Subject: Inspection robot for tomato and pepper greenhouses

Hello,

We are a start-up selling crop scouting to growers. We need a battery robot that drives along the concrete main path, turns into a row, runs along the heating pipes and raises a sensor head (camera, temperature, humidity, carbon dioxide) to look around at the crop. Our first ten have to be with growers in six months. After that we expect 50 a year, with changes as we learn.

The pipes are 51 mm in diameter at 550 mm centres, with their tops 51 mm above the slab. The main path is 2 m wide and the robot must turn on the spot in it. Rows leave 900 mm free, and doors are 2.1 m high. The camera must reach 2.6 m and have at least 1 m of height travel. On the main path we need 0.7 m/s.

Growers will put up to 100 kg on its deck, and we want to add 5 kg of instruments to the head. The robot itself should weigh no more than 200 kg. Our chargers are 48 V. Continuous draw may not exceed 1,200 W, and a charge should last six hours.

It is warm and humid in there, and the roof drips. Pickers work in the same rows, so it must stop gently if it touches someone. ISO 3691-4 is the standard we will be assessed against. Two people must be able to push a dead robot out of a row.

We aim for a build cost below €18,000. Our partner firm does sheet work, machining, welding, printing and assembly, and buys in castings, extrusions, plastic and rubber mouldings, gears, springs, coating, circuit boards and wiring.

Could you propose a design?

Regards,
Head of operations

# The design

**1. What the greenhouse asks**

There are two grounds: slab, and pipes 51 mm higher. The laden robot weighs up to 305 kg at the brief's limits. The hard cases are wet pipes with a full deck, a stop with the head raised, and a person in the way. Fifty a year and early changes rule out large moulds.

**2. Turning inside 2 m**

Two driven wheels sit at mid-length, with four castors around them, and the robot steers by their speed difference. The bumper ends then sweep a circle of about 1.67 m. With the driven wheels 415 mm off the middle, the far corner would sweep 2.4 m. The body is 800 mm wide, 807 mm over its screw heads.

**3. One shaft for slab and pipe**

- Running the 250 mm road wheel on the pipes would mean climbing a 51 mm step. Retracting rail wheels would need actuators.
- Instead each drive shaft carries a road wheel outboard and a 162 mm rubber-tyred rail wheel inboard, whose underside is 44 mm above the slab.
- Flanged nylon idlers at both ends have treads 42 mm above the slab. On the pipes they lift the robot 9 mm, which frees the castors. Their sloping flanges leave 315 - 275 - 25 = 15 mm beside each pipe.

**4. Keeping the drive wheels pressed down**

A rigid drive axle between four castors would lose its grip in a shallow hollow. Each drive therefore rides on a welded swing arm with ±10 mm at the wheel. Spring and arm weight press it down with about 330 N, and the rate there is 3.07 × (350/210)² = 8.5 N/mm. On the pipes the wheel drops 2 mm and loses only 17 N.

Both arms hinge at the rear, so braking changes both wheel loads alike. Winding the stop nut up by 25 mm lifts a wheel clear for pushing.

**5. Drive torque**

- Need: at a friction of 0.6, a road wheel slips at 330 × 0.6 × 0.125 = 25 N m.
- Motor: 1.27 N m × 25 × 2 gives 63.5 N m before losses, and about 54 N m after them. At 3,000 rpm the wheel turns at 60 rpm.
- Reducer: the 80 N m peak at the wheel is 40 N m at the reducer, rated 110. Chain pull is 80 / 0.0527 = 1,520 N, against 2,000 N allowed on its shaft.
- Shaft: if the two drive wheels carry the whole laden robot on their bump stops, 1,500 N acts 121 mm outside the bearing and gives 181 N m. With 80 N m of torque that is about 126 MPa in 25 mm C45.

Motors in line with the shafts would each be 270 mm long, and there are only 196 mm between the shafts' inner ends. A 2:1 chain puts one motor ahead of the mast and one behind it, so both sides share their pieces except the springs.

**6. Reaching the crop and still passing the door**

One moving tube with 1 m of travel and 395 mm between its guides would make the robot 2.12 m tall when lowered, too tall for the door. Two moving stages of 600 mm each bring it to 1.83 m. The tubes are square aluminium, 90, 70 and 50 mm, with acetal pads. Fully raised, the guides are 395 and 290 mm apart, and the pads' 0.15 mm play lets the lens move about 2.6 mm either way.

The worm motor gives 3 N m. Each turn lifts the head 6 mm, or 3,140 N without friction. At about 21% efficiency 650 N remains, against roughly 150 N for the head, the moving stages and 5 kg of instruments. Worm and screws hold the load without a brake. Full travel takes 40 s at 30 mm/s.

**7. Looking all round without a slip ring**

A geared stepper turns the head ±180° through a 66:22 gear pair. It offers 4 N m. Instruments of 5 kg, 0.2 m off the axis, have 0.2 kg m²; at 2 rad/s² they take 0.4 N m, plus the head itself and seal drag. A loose stop ring ends travel at about ±197°, so the leads through the hollow spindle only twist.

**8. Body, water and mass**

The frame is mostly 40 × 40 × 2 mm steel tube, with 1.5 mm steel covers. Making both 3 mm would add about 35 kg and take the robot past its mass limit. Tools for a moulded shell 1.4 m long could not be spread over 50 robots a year within the cost aim, so the covers are cut and bent.

Electronics sit in a gasketed aluminium box in the front bay, and the battery in the rear bay. Gutters run under the deck's end seams, and a bellows covers the mast.

**9. People in the row**

Each end has a full-width safety edge with 28 mm of stroke, two safety ultrasonic probes and a stop button. Unless the probes see 1.2 m clear, speed is held to 0.10 m/s. With the mast raised the limit is 0.3 m/s.

**10. Bought parts and cables**

Bought: servos, reducers, chains, bearings, castors, lead screws, bellows, battery, sensors and controls. The battery leads run along the right side; the right motor's leads and the signals to the rear run along the left. The 7.5 mm mast cable hangs in an energy chain of 38 mm radius, five cable diameters.

**Making**

- Frame and arm tubes: sawn, drilled in jigs, welded, powder coated.
- Pads, covers, brackets, trays, clamp rings: laser cut, bent or rolled where needed.
- Drive shafts, hubs, nylon wheels, scan housing: turned, then milled or broached where needed.
- Mast plugs, cap and slide pads: milled. Scan gears: hobbed.
- Tyres: compression moulded in simple ring moulds. Rain hood: printed in nylon powder.
- Gaskets: cut from foam sheet.

**Assembly and service**

1. Weld and coat the frame; set its rivet nuts.
2. Build each drive on its arm, lift it in from below, pin it, then add its motor.
3. Fit the idler axles and shim the castors level.
4. Build the column, bolt it down and brace it.
5. Fit reader, control box, battery tray, guidance cameras and bumpers; lay the harness.
6. Lower the deck over the column; fit battery, hatches, scan drive, bellows and head.
7. Close noses and sides; test every stop.

The battery comes out through the rear hatch. Changing a motor means raising the deck along the column, which is slow.

**Check against the brief**

- Pipes, 51 mm at 550 mm: wheels fit; driving on and off to be tested. Laden, from rest and with the control panel end leading, the 9 mm step onto a square pipe end takes about (2,990 - 660) × 260 / 675 × 0.54 = 485 N, and the drive wheels push with at most 2 × 330 × 0.6 = 396 N, so such ends need ramps. Castors turned inward by more than 34° touch the pipe, so the slab beside the pipe ends must be cut short or recessed.
- Turning in 2 m: met, 1.67 m.
- Row 900 mm: met by the body, which takes 807 mm, but missed by 1 mm at the castors. Lifted castors can swing outward. These are 100 mm ones, set at 354 mm with 32 mm of trail, and with the flanges' 15 mm of play they reach 354 + 32 + 50 + 15 = 451 mm, where the row leaves 450 mm. The flanges' inner faces must be made steeper, or the castors set further in. Door 2.1 m: met, 1.83 m lowered.
- Camera 2.6 m with 1 m travel: met, 1.73 to 2.93 m. It cannot go down to the low leaves.
- 0.7 m/s: met, 0.785 m/s on the path. The smaller rail wheel gives at most 0.51 m/s on pipes.
- 100 kg on the deck: missed at the deck's ends. It must lie over the castor base; an estimated 440 N at the very rear tips the robot onto its idler flanges, 22 mm down. Support castors, just clear of the slab, must go under the end beams, which at 628 mm from the middle lie beyond the deck's ends; their room there has to be worked out.
- 5 kg on the head: lifting force met; steadiness to be tested. Mounting points for the instruments are not in the model yet and must be drawn.
- 200 kg: to be weighed. The budget was 150 kg; the pieces add up to about 171 kg.
- 48 V: met by the battery; the buyer must be asked whether the chargers suit lithium iron phosphate and the socket's pilot contact. 1,200 W continuous: not shown. Drives take about 940 W, converters at most 180 W with their losses and the scan motor about 70 W, 1,190 W in all, only 10 W under the limit on estimated losses, so the servo drivers' continuous current must be capped from measured draw; the 120 W lift works only when speed is limited.
- Six hours: to be tested. 1,920 Wh allows 320 W on average.
- Humidity and drips: to be tested. Filtered house air cools the control box, so protection of its boards from condensation has to be worked out.
- Gentle stop and ISO 3691-4: missed along the sides, to be tested at the ends. The long sides have no contact edge, which matters when the robot turns. Both need one, within the 46 - 15 × 700 / 415 = 21 mm that a row leaves beside the body when it stands askew between its flanges, and a turning speed that stops within its stroke; stroke and speed have to be worked out together. At the ends, laden on wet pipes, a stop from 0.12 m/s is estimated at 25 of the 28 mm. Safety edges ask for a fifth in hand, so the limit is 0.10 m/s, which gives at most 25 × 0.10 / 0.12 = 21 mm.
- Pushing a dead robot: to be tested with both wheels wound up. How the stop nuts under the arms are reached in a row is still to be settled.
- First ten in six months: no long-lead tools; the date depends on bought parts, whose delivery times must be asked for.
- €18,000: not costed; the parts list must be priced. Standard tube, cut sheet, shared drive pieces and catalogue units serve it.

The end supports and side edges are not in the model that follows. Both hold up its release, since people could be hurt without them.

design.py (build123d, millimetres) builds the pieces and their assembly, and ends with product, the parts list, where each made piece names the folder of its shop programs. Its other words: bodies: what moves as one, the first standing still; joins: how the copies of a body hold; joints: a tree, each at 0 in the pose drawn; stops: copies that meet at the end of a range; couples: gears, screws, belts and cables; followers: pushed along until they touch; rolls: how it runs on the floor; springs: their two ends; cables: drawn only; order: each copy with the way it comes from, and how far; show: about six seconds of the product at work; along: threaded on before the wire is fixed; pushed: stays until it is moved on; slings: cloth or cord fast to two bodies; carries: the load of its use; yearly: how many are made in a year; spec: the ratings, loads, sizes and flows of such a product; drives: what moves each axis; tools: tool points with their payload. Part 1 of 5:

FILE: design.py
"""Greenhouse inspection robot for floor and pipe rail, with a lifting mast and a scanning sensor head.

The control panel end is the front (-x), so the left side is -y. The origin is on the floor under the drive axis.
"""

from functools import cache
from math import acos, asin, atan, atan2, cos, degrees, pi, radians, sin, sqrt, tan

from build123d import *


# Body
HALF_LENGTH, HALF_WIDTH = 700, 400
SKIRT_Z, KNEE_Z, DECK_Z = 140, 303, 390
FRONT_TOP, REAR_TOP = 520, 545  # where the deck ends and each nose begins to slope
SHEET = 1.5
INNER_WIDTH = HALF_WIDTH - SHEET
DECK_FLANGE, SKIRT_FLANGE, SKIRT_HALF = 35, 18, 684
DECK_OPENING, DECK_BEARER_X, DECK_BEARER = 176, (185, 490), (30, 20)
GUTTER, GUTTER_OUT, GUTTER_Z = (34, 10), 3, 366
HATCH, HATCH_X, HATCH_SIZE, HATCH_SCREWS = 3, 334, (312, 500), (252, 440)
DECK_SCREW_X = [s * HATCH_X + k * HATCH_SCREWS[0] / 2 for s in (-1, 1) for k in (-1, 1)]
DECK_MIDDLE = (REAR_TOP - FRONT_TOP) / 2
SIDE_SCREW_X, SIDE_SCREW_Z = [DECK_MIDDLE + x for x in (-508, -152, 152, 508)], 370
KNEE_SCREW_X, KNEE_SCREW_Z, SPARE_HOLE_Z = 681, 286, 238
LABEL_LENGTH, LABEL_HEIGHT, LABEL_Z, LABEL_FILM = 940, 142, 243, 0.3
NOSE_BULGE, BAND_Z = 55, 207
NOSE_SCREWS = (28, 150)  # down the slope
PROBE_Y, PROBE_Z = 310, 245
BUMPER_Z, BUMPER_HEIGHT, BUMPER_DEPTH, BUMPER_BULGE, BUMPER_X = 138, 60, 40, 75, 806
BUMPER_HALF, BUMPER_END_R = INNER_WIDTH - 0.5, 4  # its ends run in behind the side panels
BUMPER_RAIL, BUMPER_RAIL_HALF = (6, 44), 380  # the aluminium foot in its back
CARRIER, CARRIER_HEIGHT, CARRIER_HALF = 3, 54, 395
BUMPER_SCREW_ANGLES, BUMPER_SCREW_Z = (-16, -5, 5, 16), -13
ARM, ARM_WIDTH, STUB, WEB = 6, 70, 80, 20
RADIO_AT = (85, 0)  # down the rear slope
REAR_STOP_AT, REAR_BUTTONS_AT = (150, -160), [(150, -105), (150, -65)]  # likewise: stop, back off and brake release

# Control panel: down the slope, and across it toward the left
PANEL_FROM, PANEL_TO, PANEL_HALF = 10, 172, 236
PANEL_HOLE = 22.5
PANEL_MIDDLE, PANEL_OPENING = ((PANEL_FROM + PANEL_TO) / 2, 0), (PANEL_TO - PANEL_FROM - 28, 396)
STUD_EDGE, STUD_PITCH, STUD = 7.5, 74, (4, 10)  # flush studs draw both long sides down on the gasket
GASKET, GASKET_GAP = 1.5, 1  # foam, squeezed by a third
SCREEN_AT, SCREEN_SIZE, SCREEN_BODY, SCREEN_SCREWS = (86, 0), (126, 182), (104, 160), (116, 172)
STOP_AT, MAIN_SWITCH_AT, CHARGE_AT, GAUGE_AT, USB_AT = (45, 178), (138, -165), (86, -165), (45, -120), (45, -172)
BUTTONS_AT = [(45, 128), (88, 128), (88, 178), (133, 128), (133, 178)]

# Running gear
WHEEL_D, WHEEL_WIDTH, WHEEL_Y, RIM_D = 250, 42, 320, 220
WHEEL_HOLES, WHEEL_HOLE_D, WHEEL_HOLE_CIRCLE = 8, 26, 156
WHEEL_RECESS_D, WHEEL_RECESS = 56, 8
WHEEL_POCKET, WHEEL_BOSS_D, WHEEL_POCKET_D = 30, 68, 204
AXLE_Z = WHEEL_D / 2
SHAFT_D, SHAFT_FROM, SHAFT_PLAY = 25, 98, 0.02
COLLAR_D, COLLAR_Y, COLLAR = 36, 234, 20
RAIL_WHEEL_D, RAIL_HUB_D, RAIL_SEAT_D = 162, 146, 30  # for 51 mm pipes at 550 centres
SHAFT_TO = WHEEL_Y + WHEEL_WIDTH - WHEEL_RECESS - 0.5
END_THREAD, END_DRILLED = 25, 30  # M10 in the shafts' ends
KEY_WIDTH, KEY_HEIGHT, KEY_SEAT = 8, 7, 4  # DIN 6885
IDLER_X, IDLER_Z = 415, 117
IDLER_FLANGE_D, IDLER_FLANGE, IDLER_FLANGE_Y, IDLER_RECESS_D, IDLER_RECESS = 190, 12, 310, 46, 6
IDLER_TREAD_D, IDLER_TREAD = 150, 56  # on the pipes the idlers lift the castors 9 mm clear
IDLER_BOSS_D, IDLER_POCKET_D, IDLER_POCKET = 46, (52, 124), 42
IDLER_OUT = IDLER_FLANGE_Y + IDLER_FLANGE - IDLER_RECESS
BLOCK_HEIGHT, BLOCK_PITCH, BLOCK_FOOT = 36.5, 105, 15  # UCP205
INSERT_D, INSERT_FROM, INSERT_TO, INSERT_SCREW = 35, -20, 14, -16
CASTOR_X, CASTOR_Y, CASTOR_D, CASTOR_TRAIL, CASTOR_BOLTS = 228, 354, 100, 32, (108, 46)  # even swung outward they stay within a 900 mm row
CHAIN_PITCH, WHEEL_TEETH, MOTOR_TEETH, CHAIN_Y, CHAIN_ANGLE = 12.7, 26, 13, 170, 53  # 08B
WHEEL_WRAP, MOTOR_WRAP, CHAIN_SPAN = 14, 6, 16  # links round each sprocket and in each straight run
WHEEL_R, MOTOR_R = (CHAIN_PITCH / 2 / sin(pi / teeth) for teeth in (WHEEL_TEETH, MOTOR_TEETH))
LEAVES = pi * MOTOR_WRAP / MOTOR_TEETH  # where the chain leaves both sprockets, from the line of their centres
CENTRES = sqrt((CHAIN_SPAN * CHAIN_PITCH) ** 2 - ((WHEEL_R - MOTOR_R) * sin(LEAVES)) ** 2) + (WHEEL_R - MOTOR_R) * cos(LEAVES)
MOTOR_X, MOTOR_Z = CENTRES * cos(radians(CHAIN_ANGLE)), AXLE_Z + CENTRES * sin(radians(CHAIN_ANGLE))
REDUCER_Y, REDUCER_D, REDUCER_LENGTH, REDUCER_PILOT, REDUCER_CIRCLE, REDUCER_SHAFT, REDUCER_RATIO = 140, 80, 120, 60, 70, 20, 25
MOTOR_SQUARE, MOTOR_LENGTH, MOTOR_PILOT, MOTOR_CIRCLE, MOTOR_SHAFT = 60, 150, 50, 70, 14
BRACKET, BRACKET_WIDTH, BRACKET_TOP, BRACKET_PITCH, BRACKET_SLOT_Y, TENSION = 5, 136, 45, 105, 116, 6
GUARD, GUARD_Y, GUARD_WIDTH, GUARD_R, HOOD_R = 1.5, 147, 47, 64, 48
KEYWAYS = [(CHAIN_Y + 8, 25, SHAFT_D), (287, 50, RAIL_SEAT_D), (337, 25, SHAFT_D)]  # middle, length, shaft

# Frame
TUBE, WALL, TUBE_CORNER = 40, 2, 4
PAD, PAD_LENGTH, PAD_WINDOW, CASTOR_PAD, SHIM = 12, 140, (76, 24), (130, 68), 2
FRAME_Z = AXLE_Z + BLOCK_HEIGHT + PAD
FRAME_TOP = FRAME_Z + TUBE
IDLER_PAD = FRAME_Z - IDLER_Z - BLOCK_HEIGHT
RAIL_Y, MID_RAIL_Y, END_BEAM_X, POST_X = 220, 72, 628, 480
BEAM_DEPTH, BEAM_HALF = 60, 394
BEAM_Z = FRAME_TOP - BEAM_DEPTH
CASTOR_Z = BEAM_Z - PAD
MID_RAIL, END_RAIL = 2 * CASTOR_X - TUBE, END_BEAM_X - CASTOR_X - TUBE
BAY_X = (END_BEAM_X + CASTOR_X) / 2
TOP_RAIL_Z = DECK_Z - SHEET - TUBE / 2
POST = TOP_RAIL_Z - TUBE / 2 - FRAME_TOP
BETWEEN_RAILS = RAIL_Y - TUBE / 2
EAR, EAR_REACH, REAR_EAR_X, HOOD_EAR_X = 4, RAIL_Y - GUARD_Y - GUARD_WIDTH, 95, (-30, 95)  # the chain case hangs by these
FRONT_EAR_X = -GUARD_R - EAR_REACH
BED, VENT = 8, 5.5
BED_TOP = FRAME_TOP + BED

# Suspension: each drive rides on a swing arm, whose spring and weight press its wheel down with 330 N
# Both arms hinge at the rear, and low: braking loads the two wheels alike, and eases them when the battery end leads.
TRAVEL, PIVOT_X, PIVOT_Z = 10, 210, 80  # the wheel moves so far up and down
SWING = degrees(asin(TRAVEL / PIVOT_X))
INNER_RAIL_Y, SWING_END, SWING_TIE, MOTOR_PAD = 120, 6, 4, 10
SWING_GUSSET, BRIDGE = (60, 4), (20, 6)
SWING_WIDTH = RAIL_Y - INNER_RAIL_Y + TUBE
PIVOT_TUBE, PIVOT_PIN_D, PIVOT_PLAY, LUG, LUG_HOLE = (25, 4), 16, 0.2, 6, 10.2
BUSH_D, BUSH, BUSH_FLANGE = 18, 17, 1
SWING_HALF = PIVOT_X - PIVOT_TUBE[0] / 2 - SWING_END
PIVOT_HALF = SWING_WIDTH / 2 + BUSH_FLANGE + PIVOT_PLAY
SPRING_X, SPRING_PLATE, SPRING_PLATE_SIZE, SPRING_RECESS, SPRING_FLANGE = -140, 6, (56, 50), 2, 8
SPRING_D, SPRING_WIRE, SPRING_COILS = 44, 3.5, 7.5  # 3.1 N/mm, which is 8.5 N/mm at the wheel
SPRING_PRELOAD, SHORT_SPRING_PRELOAD = 38, 25  # right and left: the left motor lies far from its pivot, and bears more on its wheel
SPRING_Z = FRAME_TOP + SPRING_PLATE - SPRING_RECESS
SPRING_FITTED = TOP_RAIL_Z - TUBE / 2 - SPRING_FLANGE - SPRING_Z
BUFFER_D, BUFFER, ROD_THREAD, ROD = 22, 8, 20, 140
ROD_SLOT, ROD_WAY = (30, 12), 30  # the arm swings clear of the stop rod with either buffer squeezed by half
POST_TAP, POST_SCREW_WAY = (8, 18, 23), 15  # size, thread, core hole
BUMP_Z, DROOP_Z = (PIVOT_Z + (z - PIVOT_Z) / cos(radians(SWING)) + s * (PIVOT_X - SPRING_X + BUFFER_D / 2) * tan(radians(SWING))
                   for s, z in ((1, SPRING_Z), (-1, FRAME_Z - SPRING_PLATE + SPRING_RECESS)))
DOWEL_D, DOWEL_GRIP, SLIP = 6, 0.02, 0.03

# Battery bay
BATTERY, BATTERY_X, BATTERY_Z, MAT, STRAP_WIDTH = (180, 380, 205), 345, 150, 3, 30
TRAY, TRAY_REACH, TRAY_SCREW_Y = 2, 128, 100
TRAY_SCREW_X = BATTERY_X - CASTOR_X
STRAP_PAD, STRAP_GAP = (100, STRAP_WIDTH, 6), 4  # foam, squeezed by a third
STRAP_RISE = BATTERY_Z + MAT + BATTERY[2] + STRAP_GAP - FRAME_TOP - TRAY

# Control box; places in it count from the middle of its floor
BOX, BOX_SIZE, BOX_HEIGHT, BOX_Z, BOX_FLANGE, BOX_EAR = 2, (348, 362), 140, 144, 17, 3
LID_GASKET, LID_GAP, LID_SCREW, LID_PITCH = 3, 2, 9, 140  # foam, squeezed by a third
ENTRY, ENTRY_OPENING, ENTRY_SCREWS, ENTRY_PITCH, ENTRY_Z, ENTRY_AT = (150, 40, 16), (104, 30), 130, 18, 112, 78
BOX_FAN_AT, BOX_FAN, BOX_FAN_BORE, BOX_FAN_SCREWS = (40, 0), (130, 130, 48), 88, (82.5, 82.5)  # a 92 mm fan under a hood
INLET, INLET_OPENING, INLET_SCREWS, INLET_X, INLET_Z = (92, 86, 10), (68, 72), (80, 60), (-115, 100), 88  # left and right
DIN_X, DIN_LENGTH, DIN_SCREW_Y = 112, 350, 150
DIN_UNITS = {  # place along the rail, width, depth, height
    "Safety controller": (-99, 135, 100, 90), "Scan driver": (-18, 24, 90, 62), "Lift driver": (7, 24, 90, 66), "Charge relay": (38, 36, 84, 66),
    "Terminal block": (75, 36, 70, 50), "Contactor": (112, 36, 84, 70), "Drive fuses": (149, 36, 90, 72)}
CONVERTER_X, CONVERTER_WIDTH, CONVERTER_HEIGHT, CONVERTER_EAR = 41, 32, 62, 7  # they stand on the floor, which cools them
CONVERTERS = {"Logic converter": (20, 86), "Power converter": (126, 66)}  # place, length
COMPUTER_AT, COMPUTER_SCREWS = (-66, -108), (160, 70)
INSULATOR, INSULATOR_SCREWS = (196, 136, 10), (176, 116)
CONTROLLER_AT, CONTROLLER, CONTROLLER_SCREWS = (-66, 14), (160, 100), (150, 90)
DRIVERS_AT, DRIVER_PITCH = [(-66, 98), (-66, 154)], 156
STANDOFF, BOARD = 8, 1.6
SHIELD, SHIELD_WIDTH, SHIELD_SCREW_Y, READER_SCREWS, READER_LEAD_X = 3, 140, 50, (100, 100), -98
GUIDE_TILT, GUIDE_BEND_X, GUIDE_LENGTH, GUIDE_HALF, GUIDE_SCREW_Y = 25, 28, 80, 125, 90
GUIDE_AT, LIGHT_Y, LIGHT_PITCH, CAMERA_PITCH = 46, 78, 56, 28

# Lift
STROKE, RAISED, LEAD = 600, 20, 3  # each of the two stages
FOOT, FOOT_SIZE, FOOT_BOLTS, FOOT_SCREW_CIRCLE, GEARBOX_SCREWS = 8, (160, 172), (124, 2 * MID_RAIL_Y), 60, (56, 56)
OUTER, MIDDLE, INNER, COLUMN_WALL = 90, 70, 50, 3
OUTER_LENGTH, MIDDLE_LENGTH, INNER_LENGTH = 1100, 1070, 1040
BASE_PLUG, PLUG, PLUG_FLANGE, PLUG_PLAY, PLUG_CORNER = 40, 30, 5, 0.4, 4
BASE_SCREW_Z, PLUG_SCREW_Z, NUT_SCREWS = 28, 12, (31, 31)
BASE_TAP, PLUG_TAP = (6, 12, 16), (4, 9, 12)  # size, thread, core hole
LOWER_NUT, UPPER_NUT = 50, 40
SLIDE_PLAY, SLIDE_SIZE, SLIDE_LEAD, SLIDE_INSET, SLIDE_Z = 0.15, (10, 50), 1, 30, 30
SLIDE = (OUTER - MIDDLE) / 2 - COLUMN_WALL - SLIDE_PLAY
PEG_D, PEG_GRIP, PEG, PEG_PITCH = 6, 0.12, 2.8, 30
SLIDE_OFFSET = {MIDDLE: 24, INNER: 16}  # from the middle of a face of the tube that is guided
STOP_BLOCK, STOP_FORK, STOP_SCREW_Z, STOP_EAR = (18, 46, 5), (8, 18), (26, 39), 6
MAGNET_Z, REED_PITCH = 75, 28
CAP, CAP_SIZE, CAP_SPIGOT, CAP_EAR_R = 8, 92, 25, 12
BRACE, BRACE_WIDTH, BRACE_PITCH, BRACE_SOCKET_Y, BRACE_Z, TIE_Z = 4, 126, 106, 72, 360, 336
BRACE_PAD, BRACE_SCREW_Y = (30, 6), 184
OUTER_Z = BED_TOP + FOOT
MIDDLE_PLUG_Z = OUTER_Z + BASE_PLUG + RAISED
MIDDLE_Z = MIDDLE_PLUG_Z + PLUG_FLANGE
LOWER_NUT_Z = MIDDLE_PLUG_Z + PLUG
INNER_PLUG_Z = LOWER_NUT_Z + LOWER_NUT + RAISED + UPPER_NUT
INNER_Z = INNER_PLUG_Z + PLUG_FLANGE
CAP_Z = INNER_Z + INNER_LENGTH
OUTER_STOP_Z = MIDDLE_Z - RAISED + STROKE - OUTER_Z
MIDDLE_STOP_Z = INNER_Z - RAISED + STROKE - MIDDLE_Z
REED_Z = [MIDDLE_Z - RAISED + MAGNET_Z + up - OUTER_Z for up in (5, STROKE - 5)]  # they trip before the stops meet

# The cable to the head hangs in an energy chain, whose loop runs in a trough on the outer tube
LINK, LINK_WAY, LINK_PITCH, LINKS, LOOP_R = (12, 15), (9, 10), 20, 69, 38  # outside and inside: height, width
LINK_Y = OUTER / 2 + 1 + LINK[1] / 2
CAP_SOCKET = (-LOOP_R, LINK_Y)  # over the chain's moving end
END_LINK, END_LINK_SCREW_Z, FIXED_END_X = 30, (8, 22), LOOP_R - 9.5
FIXED_END_Z, MOVING_END_Z = 1290, CAP_Z - 140
LOOP_Z = (FIXED_END_Z + MOVING_END_Z + pi * LOOP_R - LINKS * LINK_PITCH) / 2
TROUGH_Z, TROUGH_LENGTH, TROUGH_LAP_Y, TROUGH_SCREW_Y, TROUGH_SCREW_Z = 610, 715, 31, 37, (20, 357.5, 695)
TROUGH_BACK = LINK_Y + LINK[1] / 2 + 1
HANGER, HANGER_Z, HANGER_SCREWS = 3, CAP_Z - 62, (24, 24)
MAST_CABLE_D, CLIP_Y, CLIP_REACH, CLIP_LIFT, CLIP_Z = 7.5, -24, 11, 1.7, (680, 980, 1280)

# Bellows
BELLOWS_SHAPE = [(0, 143), (110, 129), (195, 117), (280, 107), (385, 101), (510, 97)]  # height over the deck, radius
FOLD_DEPTH, CREST, CLOSE_FOLDS, CLOSE_PITCH, OPEN_FOLDS, CLOTH = 16, 0.22, 28, 11, 42, 2
RING = 3
FOOT_RING, TOP_RING = (290, 334, 312), (198, 242, 220)  # inside, outside, screw circle

# Scan unit and head
LONG_PILLAR, SHORT_PILLAR, PILLARS, MOTOR_PLATE = 90, 25, (72, 72), 4
MODULE, GEAR_TEETH, PINION_TEETH, BACKLASH = 1, 66, 22, 0.1
GEAR_FACE, GEAR_HUB_D, GEAR_HUB, GEAR_NECK_D, GEAR_LENGTH, GEAR_SCREW_Z, INDEX_R = 8, 38, 22, 31, 25, 15.5, 25
PINION_FACE, PINION_HUB_D, PINION_LENGTH, PINION_SCREW_Z, STEPPER_SHAFT, STEPPER_CIRCLE = 10, 18, 19, 14.5, 8, 28
PINION_X, STEPPER_PILOT = MODULE * (GEAR_TEETH + PINION_TEETH) / 2, 22
SCAN_DOWEL_Y, SCAN_DOWEL, SCAN_DOWEL_DEPTH, DOWEL_SLOT = 39, 60, 24, 2  # two dowels keep the gears' centres
STOP_RING, STOP_RING_D, STOP_ARM, STOP_PIN_R, STOP_PIN = 2.5, 48, (57, 10), 26.5, (4, 12)
RING_GROOVE, RING_GROOVE_Z = (36, 1.85), GEAR_FACE + STOP_RING + 0.2  # DIN 471
TOP_PLATE_D, TOP_PLATE = 250, 5
HOUSING_D, HOUSING = 123, 33
HOUSING_SPIGOT_D, HOUSING_LIP_D, SCAN_BEARING = 56, 42, (25, 47, 12)
SPINDLE_BORE, SPINDLE_SEAT, SEAL_D, SEAL_SEAT, FLANGE_D, FLANGE, HEAD_SCREWS = 18, 50, 30, 10, 60, 5, (26, 38)
MOTOR_PLATE_Z = CAP_Z + CAP + LONG_PILLAR
TOP_PLATE_Z = MOTOR_PLATE_Z + MOTOR_PLATE + SHORT_PILLAR
HOUSING_Z = TOP_PLATE_Z + TOP_PLATE
SPINDLE_Z = HOUSING_Z + 2 * SCAN_BEARING[2] - SPINDLE_SEAT
HEAD_Z = SPINDLE_Z + SPINDLE_SEAT + SEAL_SEAT + FLANGE
HEAD_LENGTH, HEAD_WIDTH, HEAD_HEIGHT, HEAD_CORNER, HEAD_FRAME = 196, 130, 176, 15, 6
SHELL_HALF = HEAD_LENGTH / 2 - SHEET
COVER_SCREWS, SEAM_Y = (104, 132), 36
SENSOR_X, SENSOR_SIZE, SENSOR_SCREWS, SENSOR_SEAM, SENSOR_LEAD_X = -34, (112, 84, 46), (92, 66), 35, -10
LENS_AT, FAN_AT, GAS_AT, FAN_PITCH, GAS_PITCH = (0, 32), (-25, -32), (27, -26), 32, 48  # on the rear cover
HEAD_BOARD_AT, HEAD_BOARD, HEAD_BOARD_SCREWS = (-46, 0), (56, 66), (48, 58)  # it lies across
RAIN_HOOD, RAIN_WALL, RAIN_HOOD_Y, RAIN_SCREWS = (94, 82, 14), 2, -27, [(-40, 7), (40, 7)]
FILTER, FILTER_Y = 10, RAIN_HOOD_Y - RAIN_HOOD[1] / 2 + RAIN_WALL

# Sockets on the two boards
CONTROLLER_SOCKETS = {
    "supply": (-62, 42), "servo bus": (-44, 42), "axis bus": (-26, 42), "computer": (-8, 42), "radio": (10, 42), "reader": (30, 42), "mast": (56, 42),
    "buttons": (-56, -42), "limits": (-34, -42), "safety": (-16, -42), "front probes": (4, -42), "rear probes": (24, -42), "front lights": (42, -42), "rear lights": (58, -42)}
HEAD_SOCKETS = {"mast": (0, 26), "camera": (0, -26), "climate": (-13, 12), "gas": (13, 12), "fan": (16, -12)}

# Standard parts
CLEAR = {3: 3.4, 4: 4.5, 5: 5.5, 6: 6.6, 8: 9, 10: 11}
THREAD_PITCH = {3: 0.5, 4: 0.7, 5: 0.8, 6: 1, 8: 1.25, 10: 1.5, 12: 1.75}
CLINCH = {4: (5.4, 7.9, 2), 5: (6.4, 8.7, 2), 6: (8.7, 11, 4)}  # shank, body, height
SEAT_GRIP, JOURNAL_GRIP = 0.02, 0.01  # bearing seats N7, journals k5
RIVET_NUT = {5: (7, 12), 6: (9, 14.5)}  # hole, length
STANDOFF_D, GROMMET_D, SOCKET_D, COUNTERSINK = 4.2, 18, 16, 2.24

UP, DOWN, AFT, FORE, RIGHT, LEFT = (0, 0, 1), (0, 0, -1), (1, 0, 0), (-1, 0, 0), (0, 1, 0), (0, -1, 0)
STAND, HANG = (Align.CENTER, Align.CENTER, Align.MIN), (Align.CENTER, Align.CENTER, Align.MAX)
BOTH = (-1, 1)


# ---------------------------------------------------------------- shared features

def facing(point, way=UP):
    """A place whose z points the given way."""
    return Plane(origin=point, z_dir=way).location


def corners(size, x=0, y=0):
    return [(x + i * size[0] / 2, y + j * size[1] / 2) for i in BOTH for j in BOTH]


def on_circle(d, count=4, start=45):
    return [(d / 2 * cos(radians(start + 360 * k / count)), d / 2 * sin(radians(start + 360 * k / count))) for k in range(count)]


def level(points, z, way=UP):
    return [facing((x, y, z), way) for x, y in points]


def round_tube(size, z, ways=(AFT, RIGHT, FORE, LEFT)):
    """Places on the faces of a square tube, pointing outward."""
    return [facing((w[0] * size / 2, w[1] * size / 2, z), w) for w in ways]


def upright(point, way):
    """A place on a wall: z points the given way, and y up."""
    return Plane(origin=point, x_dir=Vector(UP).cross(Vector(way)), z_dir=way).location


def tangent_point(centre, radius, point, side):
    """Where a line from the point touches a circle; side 1 is counter-clockwise of the point."""
    angle = atan2(point[1] - centre[1], point[0] - centre[0]) + side * acos(radius / (Vector(point) - Vector(centre)).length)
    return centre[0] + radius * cos(angle), centre[1] + radius * sin(angle)


def drill(places, d, depth):
    """Holes into the part being built, against each place's z."""
    with Locations(*places):
        Cylinder(d / 2, depth, align=HANG, mode=Mode.SUBTRACT)


def tap(places, size, depth, drilled):
    """Tapped holes whose core hole runs on past the thread."""
    drill(places, size, depth)
    drill(places, round(size - THREAD_PITCH[size], 1), drilled)


def turned(*outline):
    """The half section of a round piece, from (diameter, z) corners."""
    with BuildSketch(Plane.XZ) as section:
        with BuildLine():
            Polyline([(d / 2, z) for d, z in outline], close=True)
        make_face()
    return section.sketch


def folded(path, thickness, radius, plane):
    """The section of bent sheet whose middle follows the path, with that inside radius at each corner."""
    points = [Vector(p) for p in path]
    normals = [(b - a).normalized().rotate(Axis.Z, 90) for a, b in zip(points, points[1:])]
    mitres = [normals[0], *((a + b) / (1 + a.dot(b)) for a, b in zip(normals, normals[1:])), normals[-1]]
    turns_left = [a.cross(b).Z > 0 for a, b in zip(normals, normals[1:])]
    with BuildSketch(plane) as section:
        with BuildLine():
            skins = [FilletPolyline([p + m * side * thickness / 2 for p, m in zip(points, mitres)],
                                    radius=[radius + thickness * (left != (side > 0)) for left in turns_left]) for side in BOTH]
            for end in (0, -1):
                Line(points[end] - mitres[end] * thickness / 2, points[end] + mitres[end] * thickness / 2)
        make_face()
    return section.sketch


def hollow_section(width, height, wall, plane=Plane.XY):
    with BuildSketch(plane) as section:
        RectangleRounded(width, height, TUBE_CORNER)
        RectangleRounded(width - 2 * wall, height - 2 * wall, TUBE_CORNER - wall, mode=Mode.SUBTRACT)
    return section.sketch


def slope(top):
    return degrees(atan((DECK_Z - KNEE_Z) / (HALF_LENGTH - top)))


def mitre(top):
    """How far short of the deck's end the axes of top rail and bearer meet."""
    return (SHEET + TUBE / 2) * tan(radians(slope(top) / 2))


def nose(top):
    """The upper face of a nose: x runs down the slope from the deck's edge."""
    return Pos(top, 0, DECK_Z) * Rot(0, slope(top), 0)


def on_nose(top, x, z):
    """A point of the side view, in the nose's own x and z."""
    point = (nose(top).inverse() * Pos(x, 0, z)).position
    return point.X, point.Z


def bow(bulge, ends_x):
    """Radius and centre of an arc that spans the body's width."""
    radius = (INNER_WIDTH ** 2 + bulge ** 2) / (2 * bulge)
    return radius, ends_x + bulge - radius


BAND_R, BAND_CENTRE = bow(NOSE_BULGE, HALF_LENGTH)
BUMPER_R, BUMPER_CENTRE = bow(BUMPER_BULGE, BUMPER_X - BUMPER_DEPTH - BUMPER_BULGE)


def on_bow(radius, angle, z):
    """A place on an arc about the z axis, pointing outward."""
    way = (cos(radians(angle)), sin(radians(angle)), 0)
    return facing((radius * way[0], radius * way[1], z), way)


FLIP, HALF_TURN = Rot(180, 0, 0), Rot(0, 0, 180)
PROBES = [on_bow(BAND_R, s * degrees(asin(PROBE_Y / BAND_R)), PROBE_Z - BAND_Z) for s in BOTH]
GUIDE = Pos(GUIDE_BEND_X, 0, -TRAY / 2) * Rot(0, -GUIDE_TILT, 0) * Pos(GUIDE_AT, 0, 0)  # middle of the inclined plate
GUIDE_DEVICE_SCREWS = [(0, y + s * pitch / 2) for y, pitch in ((-LIGHT_Y, LIGHT_PITCH), (0, CAMERA_PITCH), (LIGHT_Y, LIGHT_PITCH)) for s in BOTH]
BRACKET_SLOTS = [(s * BRACKET_PITCH / 2, BRACKET_SLOT_Y) for s in BOTH]
TRAY_NUTS = [(0, s * TRAY_SCREW_Y) for s in BOTH]
ARM_SCREWS = [(x, s * RAIL_Y) for x in (0, STUB) for s in BOTH]
CROSS_BEAM_NUTS = {5: level(TRAY_NUTS, BEAM_DEPTH / 2) + level([(0, s * SHIELD_SCREW_Y) for s in BOTH], -BEAM_DEPTH / 2, DOWN)}
END_BEAM_NUTS = {5: level(TRAY_NUTS, TUBE / 2) + level([(0, s * GUIDE_SCREW_Y) for s in BOTH], -TUBE / 2, DOWN), 6: level(ARM_SCREWS[:2], -TUBE / 2, DOWN)}
STUB_NUTS = {6: level([(STUB, 0)], -TUBE / 2, DOWN)}
TRAY_BEARER_NUTS = {5: level(TRAY_NUTS, DECK_BEARER[1] / 2)}
SWING_RAIL_NUTS = {5: level([(x, 0) for x in HOOD_EAR_X], TUBE / 2) + level([(REAR_EAR_X, 0)], -TUBE / 2, DOWN)}
TOP_RAIL_NUTS = {5: level([(x, 0) for x in DECK_SCREW_X], TUBE / 2)}
BEARER_NUTS = {top: {5: level([(x - mitre(top), 0) for x in NOSE_SCREWS], TUBE / 2)} for top in (FRONT_TOP, REAR_TOP)}
BRACE_SLOTS = [(s * BRACE_PITCH / 2, BRACE_SCREW_Y) for s in BOTH]
BAY_OPENING_X, BAY_OPENING = sum(DECK_BEARER_X) / 2, (DECK_BEARER_X[1] - DECK_BEARER_X[0] - DECK_BEARER[0], 2 * BETWEEN_RAILS)
LID_SCREWS = [(x * (BOX_SIZE[0] / 2 + LID_SCREW) + y * k * LID_PITCH, y * (BOX_SIZE[1] / 2 + LID_SCREW) + x * k * LID_PITCH)
              for x, y, _ in (AFT, RIGHT, FORE, LEFT) for k in (-1, 0, 1)]
ENTRIES = {"front right": upright((-BOX_SIZE[0] / 2, ENTRY_AT, ENTRY_Z), FORE), "front left": upright((-BOX_SIZE[0] / 2, -ENTRY_AT, ENTRY_Z), FORE),
           "side": upright((ENTRY_AT, -BOX_SIZE[1] / 2, ENTRY_Z), LEFT), "rear": upright((BOX_SIZE[0] / 2, ENTRY_AT, ENTRY_Z), AFT)}
ENTRY_HOLES = [(s * ENTRY_SCREWS / 2, 0) for s in BOTH]
ENTRY_WAYS = [((k - 2.5) * ENTRY_PITCH, s * ENTRY_PITCH / 2) for s in BOTH for k in range(6)]  # the lower row, then the upper
INLETS = [upright((x, s * BOX_SIZE[1] / 2, INLET_Z), (0, s, 0)) for s, x in zip(BOTH, INLET_X)]
SCAN_DOWELS = [(0, s * SCAN_DOWEL_Y) for s in BOTH]
BUMPER_SCREWS = [on_bow(BUMPER_R, a, BUMPER_SCREW_Z) for a in BUMPER_SCREW_ANGLES]
BUMPER_LEAD = on_bow(BUMPER_R, 8, 16)
FOOT_SCREWS = on_circle(FOOT_SCREW_CIRCLE, start=0)
TRAY_SCREWS = corners((2 * TRAY_SCREW_X, 2 * TRAY_SCREW_Y))
DIN_SCREWS = [(DIN_X, s * DIN_SCREW_Y) for s in BOTH]
DRIVER_SCREWS = [(x + s * DRIVER_PITCH / 2, y) for x, y in DRIVERS_AT for s in BOTH]
CONVERTER_SCREWS = [(CONVERTER_X, y + s * (length / 2 + CONVERTER_EAR)) for y, length in CONVERTERS.values() for s in BOTH]
FLOOR_THREADS = DIN_SCREWS + DRIVER_SCREWS + CONVERTER_SCREWS + corners(INSULATOR_SCREWS, *COMPUTER_AT)
PANEL_DEVICES = [STOP_AT, MAIN_SWITCH_AT, CHARGE_AT, GAUGE_AT, USB_AT, *BUTTONS_AT]
REAR_DEVICES = [RADIO_AT, REAR_STOP_AT, *REAR_BUTTONS_AT]
PANEL_STUDS = [(x, k * STUD_PITCH) for x in (PANEL_FROM + STUD_EDGE, PANEL_TO - STUD_EDGE) for k in range(-2, 3)]
NOSE_HOLES = [(x, s * RAIL_Y) for x in NOSE_SCREWS for s in BOTH]
REED_SCREWS = [facing((-OUTER / 2, s * REED_PITCH / 2, z), FORE) for z in REED_Z for s in BOTH]
TROUGH_SCREWS = [facing((s * OUTER / 2, TROUGH_SCREW_Y, TROUGH_Z + z), (s, 0, 0)) for s in BOTH for z in TROUGH_SCREW_Z]
CLIP_SCREWS = [facing((OUTER / 2, CLIP_Y - CLIP_REACH, z), AFT) for z in CLIP_Z]
HANGER_HOLES = [facing((-INNER / 2, y, z), FORE) for y, z in corners(HANGER_SCREWS, 0, HANGER_Z)]
FIXED_END_SCREWS = [facing((FIXED_END_X, TROUGH_BACK, z), RIGHT) for z in END_LINK_SCREW_Z]
MOVING_END_SCREWS = [facing((-INNER / 2 - HANGER, LINK_Y, z), AFT) for z in END_LINK_SCREW_Z]
HEAD_DEVICE_SCREWS = [*[(LENS_AT[0] + s * 18, LENS_AT[1]) for s in BOTH], *[(FAN_AT[0] + s * FAN_PITCH / 2, FAN_AT[1] + s * FAN_PITCH / 2) for s in BOTH],
                      *[(GAS_AT[0], GAS_AT[1] + s * GAS_PITCH / 2) for s in BOTH]]


# ---------------------------------------------------------------- welded frame

def drill_for_rivet_nuts(nuts):
    for size, places in nuts.items():
        drill(places, RIVET_NUT[size][0], WALL)


def make_cross_beam():
    with BuildPart() as beam:
        extrude(hollow_section(TUBE, BEAM_DEPTH, WALL, Plane.XZ), BEAM_HALF, both=True)
        drill_for_rivet_nuts(CROSS_BEAM_NUTS)
    return beam.part


def make_end_beam():
    with BuildPart() as beam:
        extrude(hollow_section(TUBE, TUBE, WALL, Plane.XZ), RAIL_Y + TUBE / 2, both=True)
        drill_for_rivet_nuts(END_BEAM_NUTS)
    return beam.part


def make_mid_rail():
    with BuildPart() as rail:
        extrude(hollow_section(TUBE, TUBE, WALL, Plane.YZ), MID_RAIL / 2, both=True)
        drill(level([(s * FOOT_BOLTS[0] / 2, 0) for s in BOTH], TUBE / 2), 11, WALL)  # room for the foot bolts' tips
    return rail.part


def make_bumper_stub():
    """Stands out from an end beam, whose middle is x = 0."""
    with BuildPart() as stub:
        extrude(hollow_section(TUBE, TUBE, WALL, Plane.YZ.offset(TUBE / 2)), STUB)
        drill_for_rivet_nuts(STUB_NUTS)
    return stub.part


def make_vented_tube(length):
    with BuildPart() as rail:
        extrude(hollow_section(TUBE, TUBE, WALL, Plane.YZ), length / 2, both=True)
        drill(level([(s * (length / 2 - 25), 0) for s in BOTH], -TUBE / 2, DOWN), VENT, WALL)
    return rail.part


def make_end_rail():
    return make_vented_tube(END_RAIL)


def make_post():
    return make_vented_tube(POST)


def make_top_rail():
    with BuildPart() as rail:
        extrude(hollow_section(TUBE, TUBE, WALL, Plane.YZ), HALF_LENGTH, both=True)
        for s, top in ((-1, FRONT_TOP), (1, REAR_TOP)):
            half = radians(slope(top) / 2)
            split(bisect_by=Plane((s * (top - mitre(top)), 0, 0), z_dir=(-s * cos(half), 0, sin(half))))
        drill_for_rivet_nuts(TOP_RAIL_NUTS)
        drill(level([(SPRING_X, 0)], -TUBE / 2, DOWN), CLEAR[POST_TAP[0]], WALL)
        drill(level([(SPRING_X, 0)], TUBE / 2), POST_SCREW_WAY, WALL)  # the spring post's screw goes in here
    return rail.part


def bearer_length(top):
    return round(NOSE_SCREWS[1] + 15 - mitre(top))


def make_bearer(top):
    half = radians(slope(top) / 2)
    with BuildPart() as bearer:
        extrude(hollow_section(TUBE, TUBE, WALL, Plane.YZ.offset(-TUBE)), bearer_length(top) + TUBE)
        split(bisect_by=Plane((0, 0, 0), z_dir=(cos(half), 0, sin(half))))
        drill_for_rivet_nuts(BEARER_NUTS[top])
    return bearer.part


def make_front_bearer():
    return make_bearer(FRONT_TOP)


def make_rear_bearer():
    return make_bearer(REAR_TOP)


def make_deck_bearer():
    """Carries the deck and a hatch at each end of a bay."""
    with BuildPart() as bearer:
        extrude(hollow_section(*DECK_BEARER, WALL, Plane.XZ), BETWEEN_RAILS, both=True)
        drill(level([(0, s * (BETWEEN_RAILS - 25)) for s in BOTH], -DECK_BEARER[1] / 2, DOWN), VENT, WALL)
    return bearer.part


def make_tray_bearer():
    with BuildPart() as bearer:
        add(make_deck_bearer())
        drill_for_rivet_nuts(TRAY_BEARER_NUTS)
    return bearer.part


def make_gutter():
    """Lies under the seam between deck and nose, and leads drips to the sides."""
    half, depth = (GUTTER[0] - SHEET) / 2, GUTTER[1]
    with BuildPart() as gutter:
        extrude(folded([(-half, depth), (-half, SHEET / 2), (half, SHEET / 2), (half, depth)], SHEET, SHEET, Plane.XZ), BETWEEN_RAILS, both=True)
        drill(level([(0, s * BETWEEN_RAILS) for s in BOTH], SHEET), 8, SHEET)
    return gutter.part


def make_pad(length, thickness, pitch, thread, window=True):
    with BuildPart() as pad:
        with BuildSketch():
            RectangleRounded(length, TUBE, 5)
            if window:
                RectangleRounded(*PAD_WINDOW, 8, mode=Mode.SUBTRACT)
            with GridLocations(pitch, 0, 2, 1):
                Circle(thread / 2, mode=Mode.SUBTRACT)
        extrude(amount=thickness)
    return pad.part


def make_idler_pad():
    """One lies over each foot of a pillow block."""
    with BuildPart() as pad:
        with BuildSketch():
            RectangleRounded(PAD_LENGTH - BLOCK_PITCH, TUBE, 5)
            Circle(10 / 2, mode=Mode.SUBTRACT)
        extrude(amount=IDLER_PAD)
    return pad.part


def make_castor_seat(thickness, hole):
    with BuildPart() as seat:
        with BuildSketch():
            RectangleRounded(*CASTOR_PAD, 6)
            with Locations(corners(CASTOR_BOLTS)):
                Circle(hole / 2, mode=Mode.SUBTRACT)
        extrude(amount=thickness)
    return seat.part


def make_castor_pad():
    return make_castor_seat(PAD - SHIM, 8)


def make_castor_shim():
    """Its thickness is chosen so that all four castors stand level."""
    return make_castor_seat(SHIM, CLEAR[8])


def make_bed_plate():
    with BuildPart() as plate:
        with BuildSketch() as outline:
            Rectangle(*FOOT_SIZE)
            with Locations((-50, 0)):
                Rectangle(FOOT_SIZE[0], 2 * MID_RAIL_Y - TUBE, align=(Align.MIN, Align.CENTER), mode=Mode.SUBTRACT)  # the lift gearmotor hangs here
            fillet(outline.vertices(), 6)
            with Locations(corners(FOOT_BOLTS)):
                Circle(8 / 2, mode=Mode.SUBTRACT)
        extrude(amount=BED)
    return plate.part


def make_brace_pad():
    with BuildPart() as pad:
        with BuildSketch():
            with Locations((0, BETWEEN_RAILS - BRACE_PAD[0] / 2)):
                RectangleRounded(BRACE_WIDTH + 4, BRACE_PAD[0], 3)
            with Locations(BRACE_SLOTS):
                Circle(6 / 2, mode=Mode.SUBTRACT)
        extrude(amount=BRACE_PAD[1])
    return pad.part


def make_pivot_lug():
    """About the pivot; it hangs under a cross beam."""
    top, eye = [(CASTOR_X + s * TUBE / 2 - PIVOT_X, BEAM_Z - PIVOT_Z) for s in BOTH], 15
    with BuildPart() as lug:
        with BuildSketch():
            Circle(eye)
            Polygon(tangent_point((0, 0), eye, top[1], -1), top[1], top[0], tangent_point((0, 0), eye, top[0], 1), align=None)
            Circle(LUG_HOLE / 2, mode=Mode.SUBTRACT)
        extrude(amount=LUG)
    return lug.part


# ---------------------------------------------------------------- swing arms

def make_swing_rail():
    """x = 0 lies over the drive shaft."""
    with BuildPart() as rail:
        extrude(hollow_section(TUBE, TUBE, WALL, Plane.YZ), SWING_HALF, both=True)
        drill(level([(s * BLOCK_PITCH / 2, 0) for s in BOTH], -TUBE / 2, DOWN), 13, WALL)  # room for the bearing bolts' tips
        drill(level([(SPRING_X, 0)], TUBE / 2), ROD_WAY, TUBE)  # the stop rod passes here in the outer rails; it drains the inner ones
        drill_for_rivet_nuts(SWING_RAIL_NUTS)  # for the right chain case; only the outer rails get nuts
        drill_for_rivet_nuts({size: [HALF_TURN * place for place in places] for size, places in SWING_RAIL_NUTS.items()})  # for the left one
    return rail.part


def make_drive_pad():
    """The dowel holes of an arm's two pads are reamed after welding, in line with its pivot."""
    with BuildPart() as pad:
        add(make_pad(PAD_LENGTH, PAD, BLOCK_PITCH, 10, window=False))
        drill([facing((0, 0, 0), DOWN)], DOWEL_D - DOWEL_GRIP, PAD)
    return pad.part


def make_motor_pad():
    return make_pad(BRACKET_PITCH + 24, MOTOR_PAD, BRACKET_PITCH, 8)


def make_swing_end():
    """Closes both rails and reaches down to the pivot tube, whose height is y = 0."""
    with BuildPart() as plate:
        with BuildSketch() as outline:
            with Locations((0, -PIVOT_TUBE[0] / 2)):
                Rectangle(SWING_WIDTH, FRAME_TOP - WALL - PIVOT_Z + PIVOT_TUBE[0] / 2, align=(Align.CENTER, Align.MIN))
            with Locations((0, 30)):
                Rectangle(SWING_WIDTH - 2 * TUBE, FRAME_TOP, align=(Align.CENTER, Align.MIN), mode=Mode.SUBTRACT)
            fillet(outline.vertices(), 4)
        extrude(amount=SWING_END)
    return plate.part


def make_swing_tie():
    """Closes the rails' front ends, so that both take the wheel's overhang together."""
    with BuildPart() as tie:
        with BuildSketch():
            RectangleRounded(SWING_WIDTH - WALL, TUBE - WALL, 3)
        extrude(amount=SWING_TIE)
    return tie.part


def make_swing_gusset():
    """Stands in the corner between a rail and the swing end."""
    (reach, thickness), drop, nose_width = SWING_GUSSET, FRAME_Z - PIVOT_Z, 8
    with BuildPart() as gusset:
        with BuildSketch():
            Polygon((0, 0), (-reach, 0), (-reach, -nose_width), (-nose_width, -drop), (0, -drop), align=None)
        extrude(amount=thickness)
    return gusset.part


def make_guard_bridge():
    """Lies across both rails, and carries one end of the chain guard."""
    with BuildPart() as bridge:
        with BuildSketch():
            RectangleRounded(BRIDGE[0], SWING_WIDTH - 12, 3)
            Circle(5 / 2, mode=Mode.SUBTRACT)
        extrude(amount=BRIDGE[1])
    return bridge.part


def make_pivot_tube():
    with BuildPart() as tube:
        Cylinder(PIVOT_TUBE[0] / 2, SWING_WIDTH)
        Hole(BUSH_D / 2)
    return tube.part


def pivot_pin_outline():
    d = PIVOT_PIN_D - SHAFT_PLAY
    return [(d - 2, PIVOT_HALF), (d, PIVOT_HALF - 1), (d, 1 - PIVOT_HALF), (d - 2, -PIVOT_HALF)]


def make_pivot_pin():
    """Two screws clamp it between its lugs."""
    with BuildPart() as pin:
        revolve(turned((0, PIVOT_HALF), *pivot_pin_outline(), (0, -PIVOT_HALF)), Axis.Z)
        tap([facing((0, 0, s * PIVOT_HALF), (0, 0, s)) for s in BOTH], 10, END_THREAD, END_DRILLED)
    return pin.part


SPRING_SEAT_D = SPRING_D + 1


def make_spring_plate():
    """One on an outer rail seats the spring and meets the bump stop; one under it meets the droop stop."""
    with BuildPart() as plate:
        with BuildSketch():
            RectangleRounded(*SPRING_PLATE_SIZE, 10)
            SlotOverall(*ROD_SLOT, mode=Mode.SUBTRACT)  # the stop rod
        extrude(amount=SPRING_PLATE)
        drill([facing((0, 0, SPRING_PLATE))], SPRING_SEAT_D, SPRING_RECESS)
    return plate.part


SPRING_POST = TOP_RAIL_Z - TUBE / 2 - BUMP_Z - BUFFER


def spring_post_outline():
    spigot, seat = SPRING_D - 2 * SPRING_WIRE - 0.5, SPRING_POST - SPRING_FLANGE
    return [(BUFFER_D - 1, 0), (BUFFER_D, 0.5), (BUFFER_D, seat - 8), (spigot - 2, seat - 8), (spigot, seat - 7), (spigot, seat), (SPRING_D, seat), (SPRING_D, SPRING_POST)]


def make_spring_post():
    """Is screwed under a top rail: the spring's upper seat, and the bump stop inside it."""
    with BuildPart() as post:
        revolve(turned((0, 0), *spring_post_outline(), (0, SPRING_POST)), Axis.Z)
        tap([facing((0, 0, 0), DOWN)], 10, END_THREAD, END_DRILLED)
        tap([facing((0, 0, SPRING_POST))], *POST_TAP)
    return post.part


def make_wheel_spring():
    return make_ring(SPRING_D - 2 * SPRING_WIRE, SPRING_D, SPRING_FITTED)


def make_short_wheel_spring():
    return make_wheel_spring()


def make_buffer():
    return make_ring(9.6, BUFFER_D, BUFFER)  # it grips the stop rod


# ---------------------------------------------------------------- covers

def make_deck():
    y, z = INNER_WIDTH - SHEET / 2, -SHEET / 2
    with BuildPart() as deck:
        extrude(folded([(-y, -DECK_FLANGE), (-y, z), (y, z), (y, -DECK_FLANGE)], SHEET, SHEET, Plane.YZ.offset(-FRONT_TOP)), FRONT_TOP + REAR_TOP, dir=AFT)
        drill([facing((0, 0, 0))], DECK_OPENING, SHEET)
        with BuildSketch():
            with GridLocations(2 * BAY_OPENING_X, 0, 2, 1):
                RectangleRounded(*BAY_OPENING, 6)
        extrude(amount=-SHEET, mode=Mode.SUBTRACT)
        drill(level([(x, s * RAIL_Y) for x in DECK_SCREW_X for s in BOTH], 0), 6.6, SHEET)
        drill(level(on_circle(FOOT_RING[2], start=0), 0), CLINCH[5][0], SHEET)
        drill([facing((x, s * INNER_WIDTH, SIDE_SCREW_Z - DECK_Z), (0, s, 0)) for x in SIDE_SCREW_X for s in BOTH], CLINCH[6][0], SHEET)
    return deck.part


def make_hatch():
    """Lies over a bay, on the top rails and deck bearers."""
    with BuildPart() as hatch:
        with BuildSketch():
            RectangleRounded(*HATCH_SIZE, 6)
            with Locations(corners(HATCH_SCREWS)):
                Circle(6.6 / 2, mode=Mode.SUBTRACT)
        extrude(amount=HATCH)
    return hatch.part


def make_hatch_gasket():
    with BuildPart() as gasket:
        with BuildSketch():
            RectangleRounded(HATCH_SIZE[0] - 2, HATCH_SIZE[1] - 2, 5)
            with Locations((BAY_OPENING_X - HATCH_X, 0)):
                RectangleRounded(*BAY_OPENING, 6, mode=Mode.SUBTRACT)
            with Locations(corners(HATCH_SCREWS)):
                Circle(6.6 / 2, mode=Mode.SUBTRACT)
        extrude(amount=GASKET)
    return gasket.part

def make_left_side():
    """Its outer face is y = 0, and its lower edge z = 0."""
    knee, top, bend = KNEE_Z - SKIRT_Z, DECK_Z - SKIRT_Z, 2 * SHEET
    with BuildPart() as side:
        with BuildSketch(Plane.XZ) as outline:
            Polygon((-HALF_LENGTH, bend), (HALF_LENGTH, bend), (HALF_LENGTH, knee), (REAR_TOP, top), (-FRONT_TOP, top), (-HALF_LENGTH, knee), align=None)
            fillet(outline.vertices().filter_by(lambda v: v.Y > bend + 1), 6)
        extrude(amount=-SHEET)
        extrude(folded([(SHEET / 2, 10), (SHEET / 2, SHEET / 2), (SKIRT_FLANGE, SHEET / 2)], SHEET, SHEET, Plane.YZ), SKIRT_HALF, both=True)  # it ends short of the bumpers
        Box(2 * (CASTOR_X + CASTOR_PAD[0] / 2 + 7), 2 * SKIRT_FLANGE, 2 * bend, mode=Mode.SUBTRACT)  # clears the castors
        chamfer(side.edges().filter_by(Axis.Z).group_by(Axis.Y)[-1], 5)
        holes = [(x, SIDE_SCREW_Z) for x in SIDE_SCREW_X] + [(s * KNEE_SCREW_X, z) for s in BOTH for z in (KNEE_SCREW_Z, SPARE_HOLE_Z)]
        drill([facing((x, 0, z - SKIRT_Z), LEFT) for x, z in holes], 7.5, SHEET)
    return side.part


def make_right_side():
    with BuildPart() as side:
        add(make_left_side())
        mirror(about=Plane.XZ, mode=Mode.REPLACE)
    return side.part


def make_side_label():
    with BuildPart() as label:
        with BuildSketch():
            RectangleRounded(LABEL_LENGTH, LABEL_HEIGHT, 5)
        extrude(amount=LABEL_FILM)
    return label.part


def make_nose_plate(top):
    """The sloping top of a nose, with a flange down each side."""
    angle, flat, bend = radians(slope(top)), INNER_WIDTH - 2 * SHEET, 2 * SHEET
    rim = lambda y: (BAND_CENTRE + sqrt(BAND_R ** 2 - y ** 2) - top + SHEET * sin(angle)) / cos(angle)
    start, end, lean = 2, rim(flat) - 6, (DECK_FLANGE - bend) * tan(angle)
    with BuildPart() as plate:
        with BuildSketch():
            with BuildLine():
                Polyline((rim(flat), flat), (start, flat), (start, -flat), (rim(flat), -flat))
                ThreePointArc((rim(flat), -flat), (rim(0), 0), (rim(flat), flat))
            make_face()
        extrude(amount=-SHEET)
        with BuildSketch(Plane.YZ.offset(start)):
            with Locations((flat, -bend)):
                Circle(bend)
                Circle(SHEET, mode=Mode.SUBTRACT)
                Rectangle(bend, bend, align=Align.MIN, mode=Mode.INTERSECT)
        extrude(amount=end - start)
        with BuildSketch(Plane.XZ.offset(-INNER_WIDTH)):
            Polygon((start, -bend), (start + lean, -DECK_FLANGE), (end + lean, -DECK_FLANGE), (end, -bend), align=None)
            with Locations(on_nose(top, KNEE_SCREW_X, KNEE_SCREW_Z)):
                Circle(CLINCH[6][0] / 2, mode=Mode.SUBTRACT)
        extrude(amount=SHEET)
        mirror(about=Plane.XZ)
        drill(level(NOSE_HOLES, 0), 6.6, SHEET)
    return plate.part


def make_front_plate():
    with BuildPart() as plate:
        add(make_nose_plate(FRONT_TOP))
        with BuildSketch():
            with Locations(PANEL_MIDDLE):
                RectangleRounded(*PANEL_OPENING, 6)
        extrude(amount=-SHEET, mode=Mode.SUBTRACT)
        drill(level(PANEL_STUDS, 0), STUD[0] + 1, SHEET)
    return plate.part


def make_rear_plate():
    with BuildPart() as plate:
        add(make_nose_plate(REAR_TOP))
        drill(level(REAR_DEVICES, 0), PANEL_HOLE, SHEET)
    return plate.part


def make_band(top):
    """The rolled wall of a nose, about its own axis; its upper edge follows the sloping plate."""
    half = degrees(asin((INNER_WIDTH - 0.3) / BAND_R))
    under_plate = Plane(Pos(-BAND_CENTRE, 0, -BAND_Z) * nose(top) * Pos(0, 0, -SHEET))
    wall = Face.extrude(Edge.make_circle(BAND_R, start_angle=-half, end_angle=half), (0, 0, DECK_Z - BAND_Z)).split(under_plate, Keep.BOTTOM)
    with BuildPart() as band:
        thicken(wall, SHEET, normal_override=FORE)
        drill([p * Pos(0, 0, 1) for p in PROBES], 18.5, 4)
    return band.part


def make_front_band():
    return make_band(FRONT_TOP)


def make_rear_band():
    return make_band(REAR_TOP)


def make_control_panel():
    with BuildPart() as panel:
        with BuildSketch():
            with Locations(PANEL_MIDDLE):
                RectangleRounded(PANEL_TO - PANEL_FROM, 2 * PANEL_HALF, 8)
            with Locations(SCREEN_AT):
                RectangleRounded(SCREEN_BODY[0] + 1, SCREEN_BODY[1] + 1, 2, mode=Mode.SUBTRACT)
            for places, d in ((PANEL_DEVICES, PANEL_HOLE), (NOSE_HOLES, 6.6), (corners(SCREEN_SCREWS, *SCREEN_AT), CLEAR[3]), (PANEL_STUDS, STUD[0])):
                with Locations(places):
                    Circle(d / 2, mode=Mode.SUBTRACT)
        extrude(amount=SHEET)
    return panel.part


def make_panel_gasket():
    with BuildPart() as gasket:
        with BuildSketch():
            with Locations(PANEL_MIDDLE):
                RectangleRounded(PANEL_TO - PANEL_FROM - 2, 2 * PANEL_HALF - 2, 7)
                RectangleRounded(*PANEL_OPENING, 6, mode=Mode.SUBTRACT)
            for places, d in ((NOSE_HOLES, 6.6), (PANEL_STUDS, STUD[0])):
                with Locations(places):
                    Circle(d / 2, mode=Mode.SUBTRACT)
        extrude(amount=GASKET)
    return gasket.part


def make_bumper_carrier():
    half = degrees(asin(CARRIER_HALF / BUMPER_R))
    with BuildPart() as carrier:
        with BuildSketch(Plane.XZ.rotated((0, 0, -half))):
            with Locations((BUMPER_R - CARRIER / 2, 0)):
                Rectangle(CARRIER, CARRIER_HEIGHT)
        revolve(axis=Axis.Z, revolution_arc=2 * half)
        drill([p * Pos(0, 0, 1) for p in BUMPER_SCREWS], 6.6, CARRIER + 2)
        drill([BUMPER_LEAD * Pos(0, 0, 1)], 11, CARRIER + 2)
    return carrier.part


def make_bumper_bracket():
    """Two arms and a web that backs the carrier from end to end; x = 0 is the end beam's middle."""
    centre, rim = (BUMPER_CENTRE - END_BEAM_X, 0), BUMPER_R - CARRIER
    with BuildPart() as bracket:
        with BuildSketch() as outline:
            Rectangle(200, 2 * CARRIER_HALF - 10, align=(Align.MIN, Align.CENTER))
            with Locations(centre):
                Circle(rim - WEB, mode=Mode.SUBTRACT)
            with Locations([(-18, s * RAIL_Y) for s in BOTH]):
                RectangleRounded(200, ARM_WIDTH, 6, align=(Align.MIN, Align.CENTER))
            with Locations(centre):
                Circle(rim, mode=Mode.INTERSECT)
            fillet(outline.vertices().filter_by(lambda v: v.X > 50 and abs(abs(abs(v.Y) - RAIL_Y) - ARM_WIDTH / 2) < 0.01), 12)
            with Locations(ARM_SCREWS):
                Circle(7.5 / 2, mode=Mode.SUBTRACT)
        extrude(amount=ARM)
    return bracket.part


# ---------------------------------------------------------------- trays and brackets

def make_guide_plate():
    """Carries a guidance camera and its two lights; z = 0 is the end beam's underside."""
    tilt, z = radians(GUIDE_TILT), -TRAY / 2
    with BuildPart() as plate:
        extrude(folded([(-16, z), (GUIDE_BEND_X, z), (GUIDE_BEND_X + GUIDE_LENGTH * cos(tilt), z + GUIDE_LENGTH * sin(tilt))], TRAY, TRAY, Plane.XZ), GUIDE_HALF, both=True)
        drill(level([(0, s * GUIDE_SCREW_Y) for s in BOTH], 0), CLEAR[5], TRAY)
        drill([GUIDE * p for p in level(GUIDE_DEVICE_SCREWS, TRAY / 2)], CLEAR[3], TRAY)
        drill([GUIDE * p for p in level([(0, y) for y in (-LIGHT_Y, 0, LIGHT_Y)], TRAY / 2)], 14, TRAY)
    return plate.part


def make_battery_tray():
    """A pan that hangs between a cross beam and the tray bearer; z = 0 is its floor."""
    wall, lip = (size / 2 + 3 + TRAY / 2 for size in BATTERY[:2])
    floor, flange = -TRAY / 2, FRAME_TOP - BATTERY_Z + TRAY / 2
    with BuildPart() as tray:
        path = [(-TRAY_REACH, flange), (-wall, flange), (-wall, floor), (wall, floor), (wall, flange), (TRAY_REACH, flange)]
        extrude(folded(path, TRAY, TRAY, Plane.XZ), BATTERY[1] / 2 - 2, both=True)
        extrude(folded([(-lip, 22), (-lip, floor), (lip, floor), (lip, 22)], TRAY, TRAY, Plane.YZ), BATTERY[0] / 2 - 15, both=True)
        drill(level(TRAY_SCREWS, flange + TRAY / 2), 7, TRAY)
    return tray.part


def make_battery_mat():
    with BuildPart() as mat:
        with BuildSketch():
            RectangleRounded(BATTERY[0], BATTERY[1] - 6, 10)
        extrude(amount=MAT)
    return mat.part


def make_battery_strap():
    """z = 0 is the tray's flange."""
    leg, top = BATTERY[0] / 2 + 2.5 + TRAY / 2, STRAP_RISE + TRAY / 2
    with BuildPart() as strap:
        path = [(-TRAY_REACH, TRAY / 2), (-leg, TRAY / 2), (-leg, top), (leg, top), (leg, TRAY / 2), (TRAY_REACH, TRAY / 2)]
        extrude(folded(path, TRAY, TRAY, Plane.XZ), STRAP_WIDTH / 2, both=True)
        drill(level([(s * TRAY_SCREW_X, 0) for s in BOTH], TRAY), 7, TRAY)
    return strap.part


def make_strap_pad():
    with BuildPart() as pad:
        Box(*STRAP_PAD, align=STAND)
    return pad.part
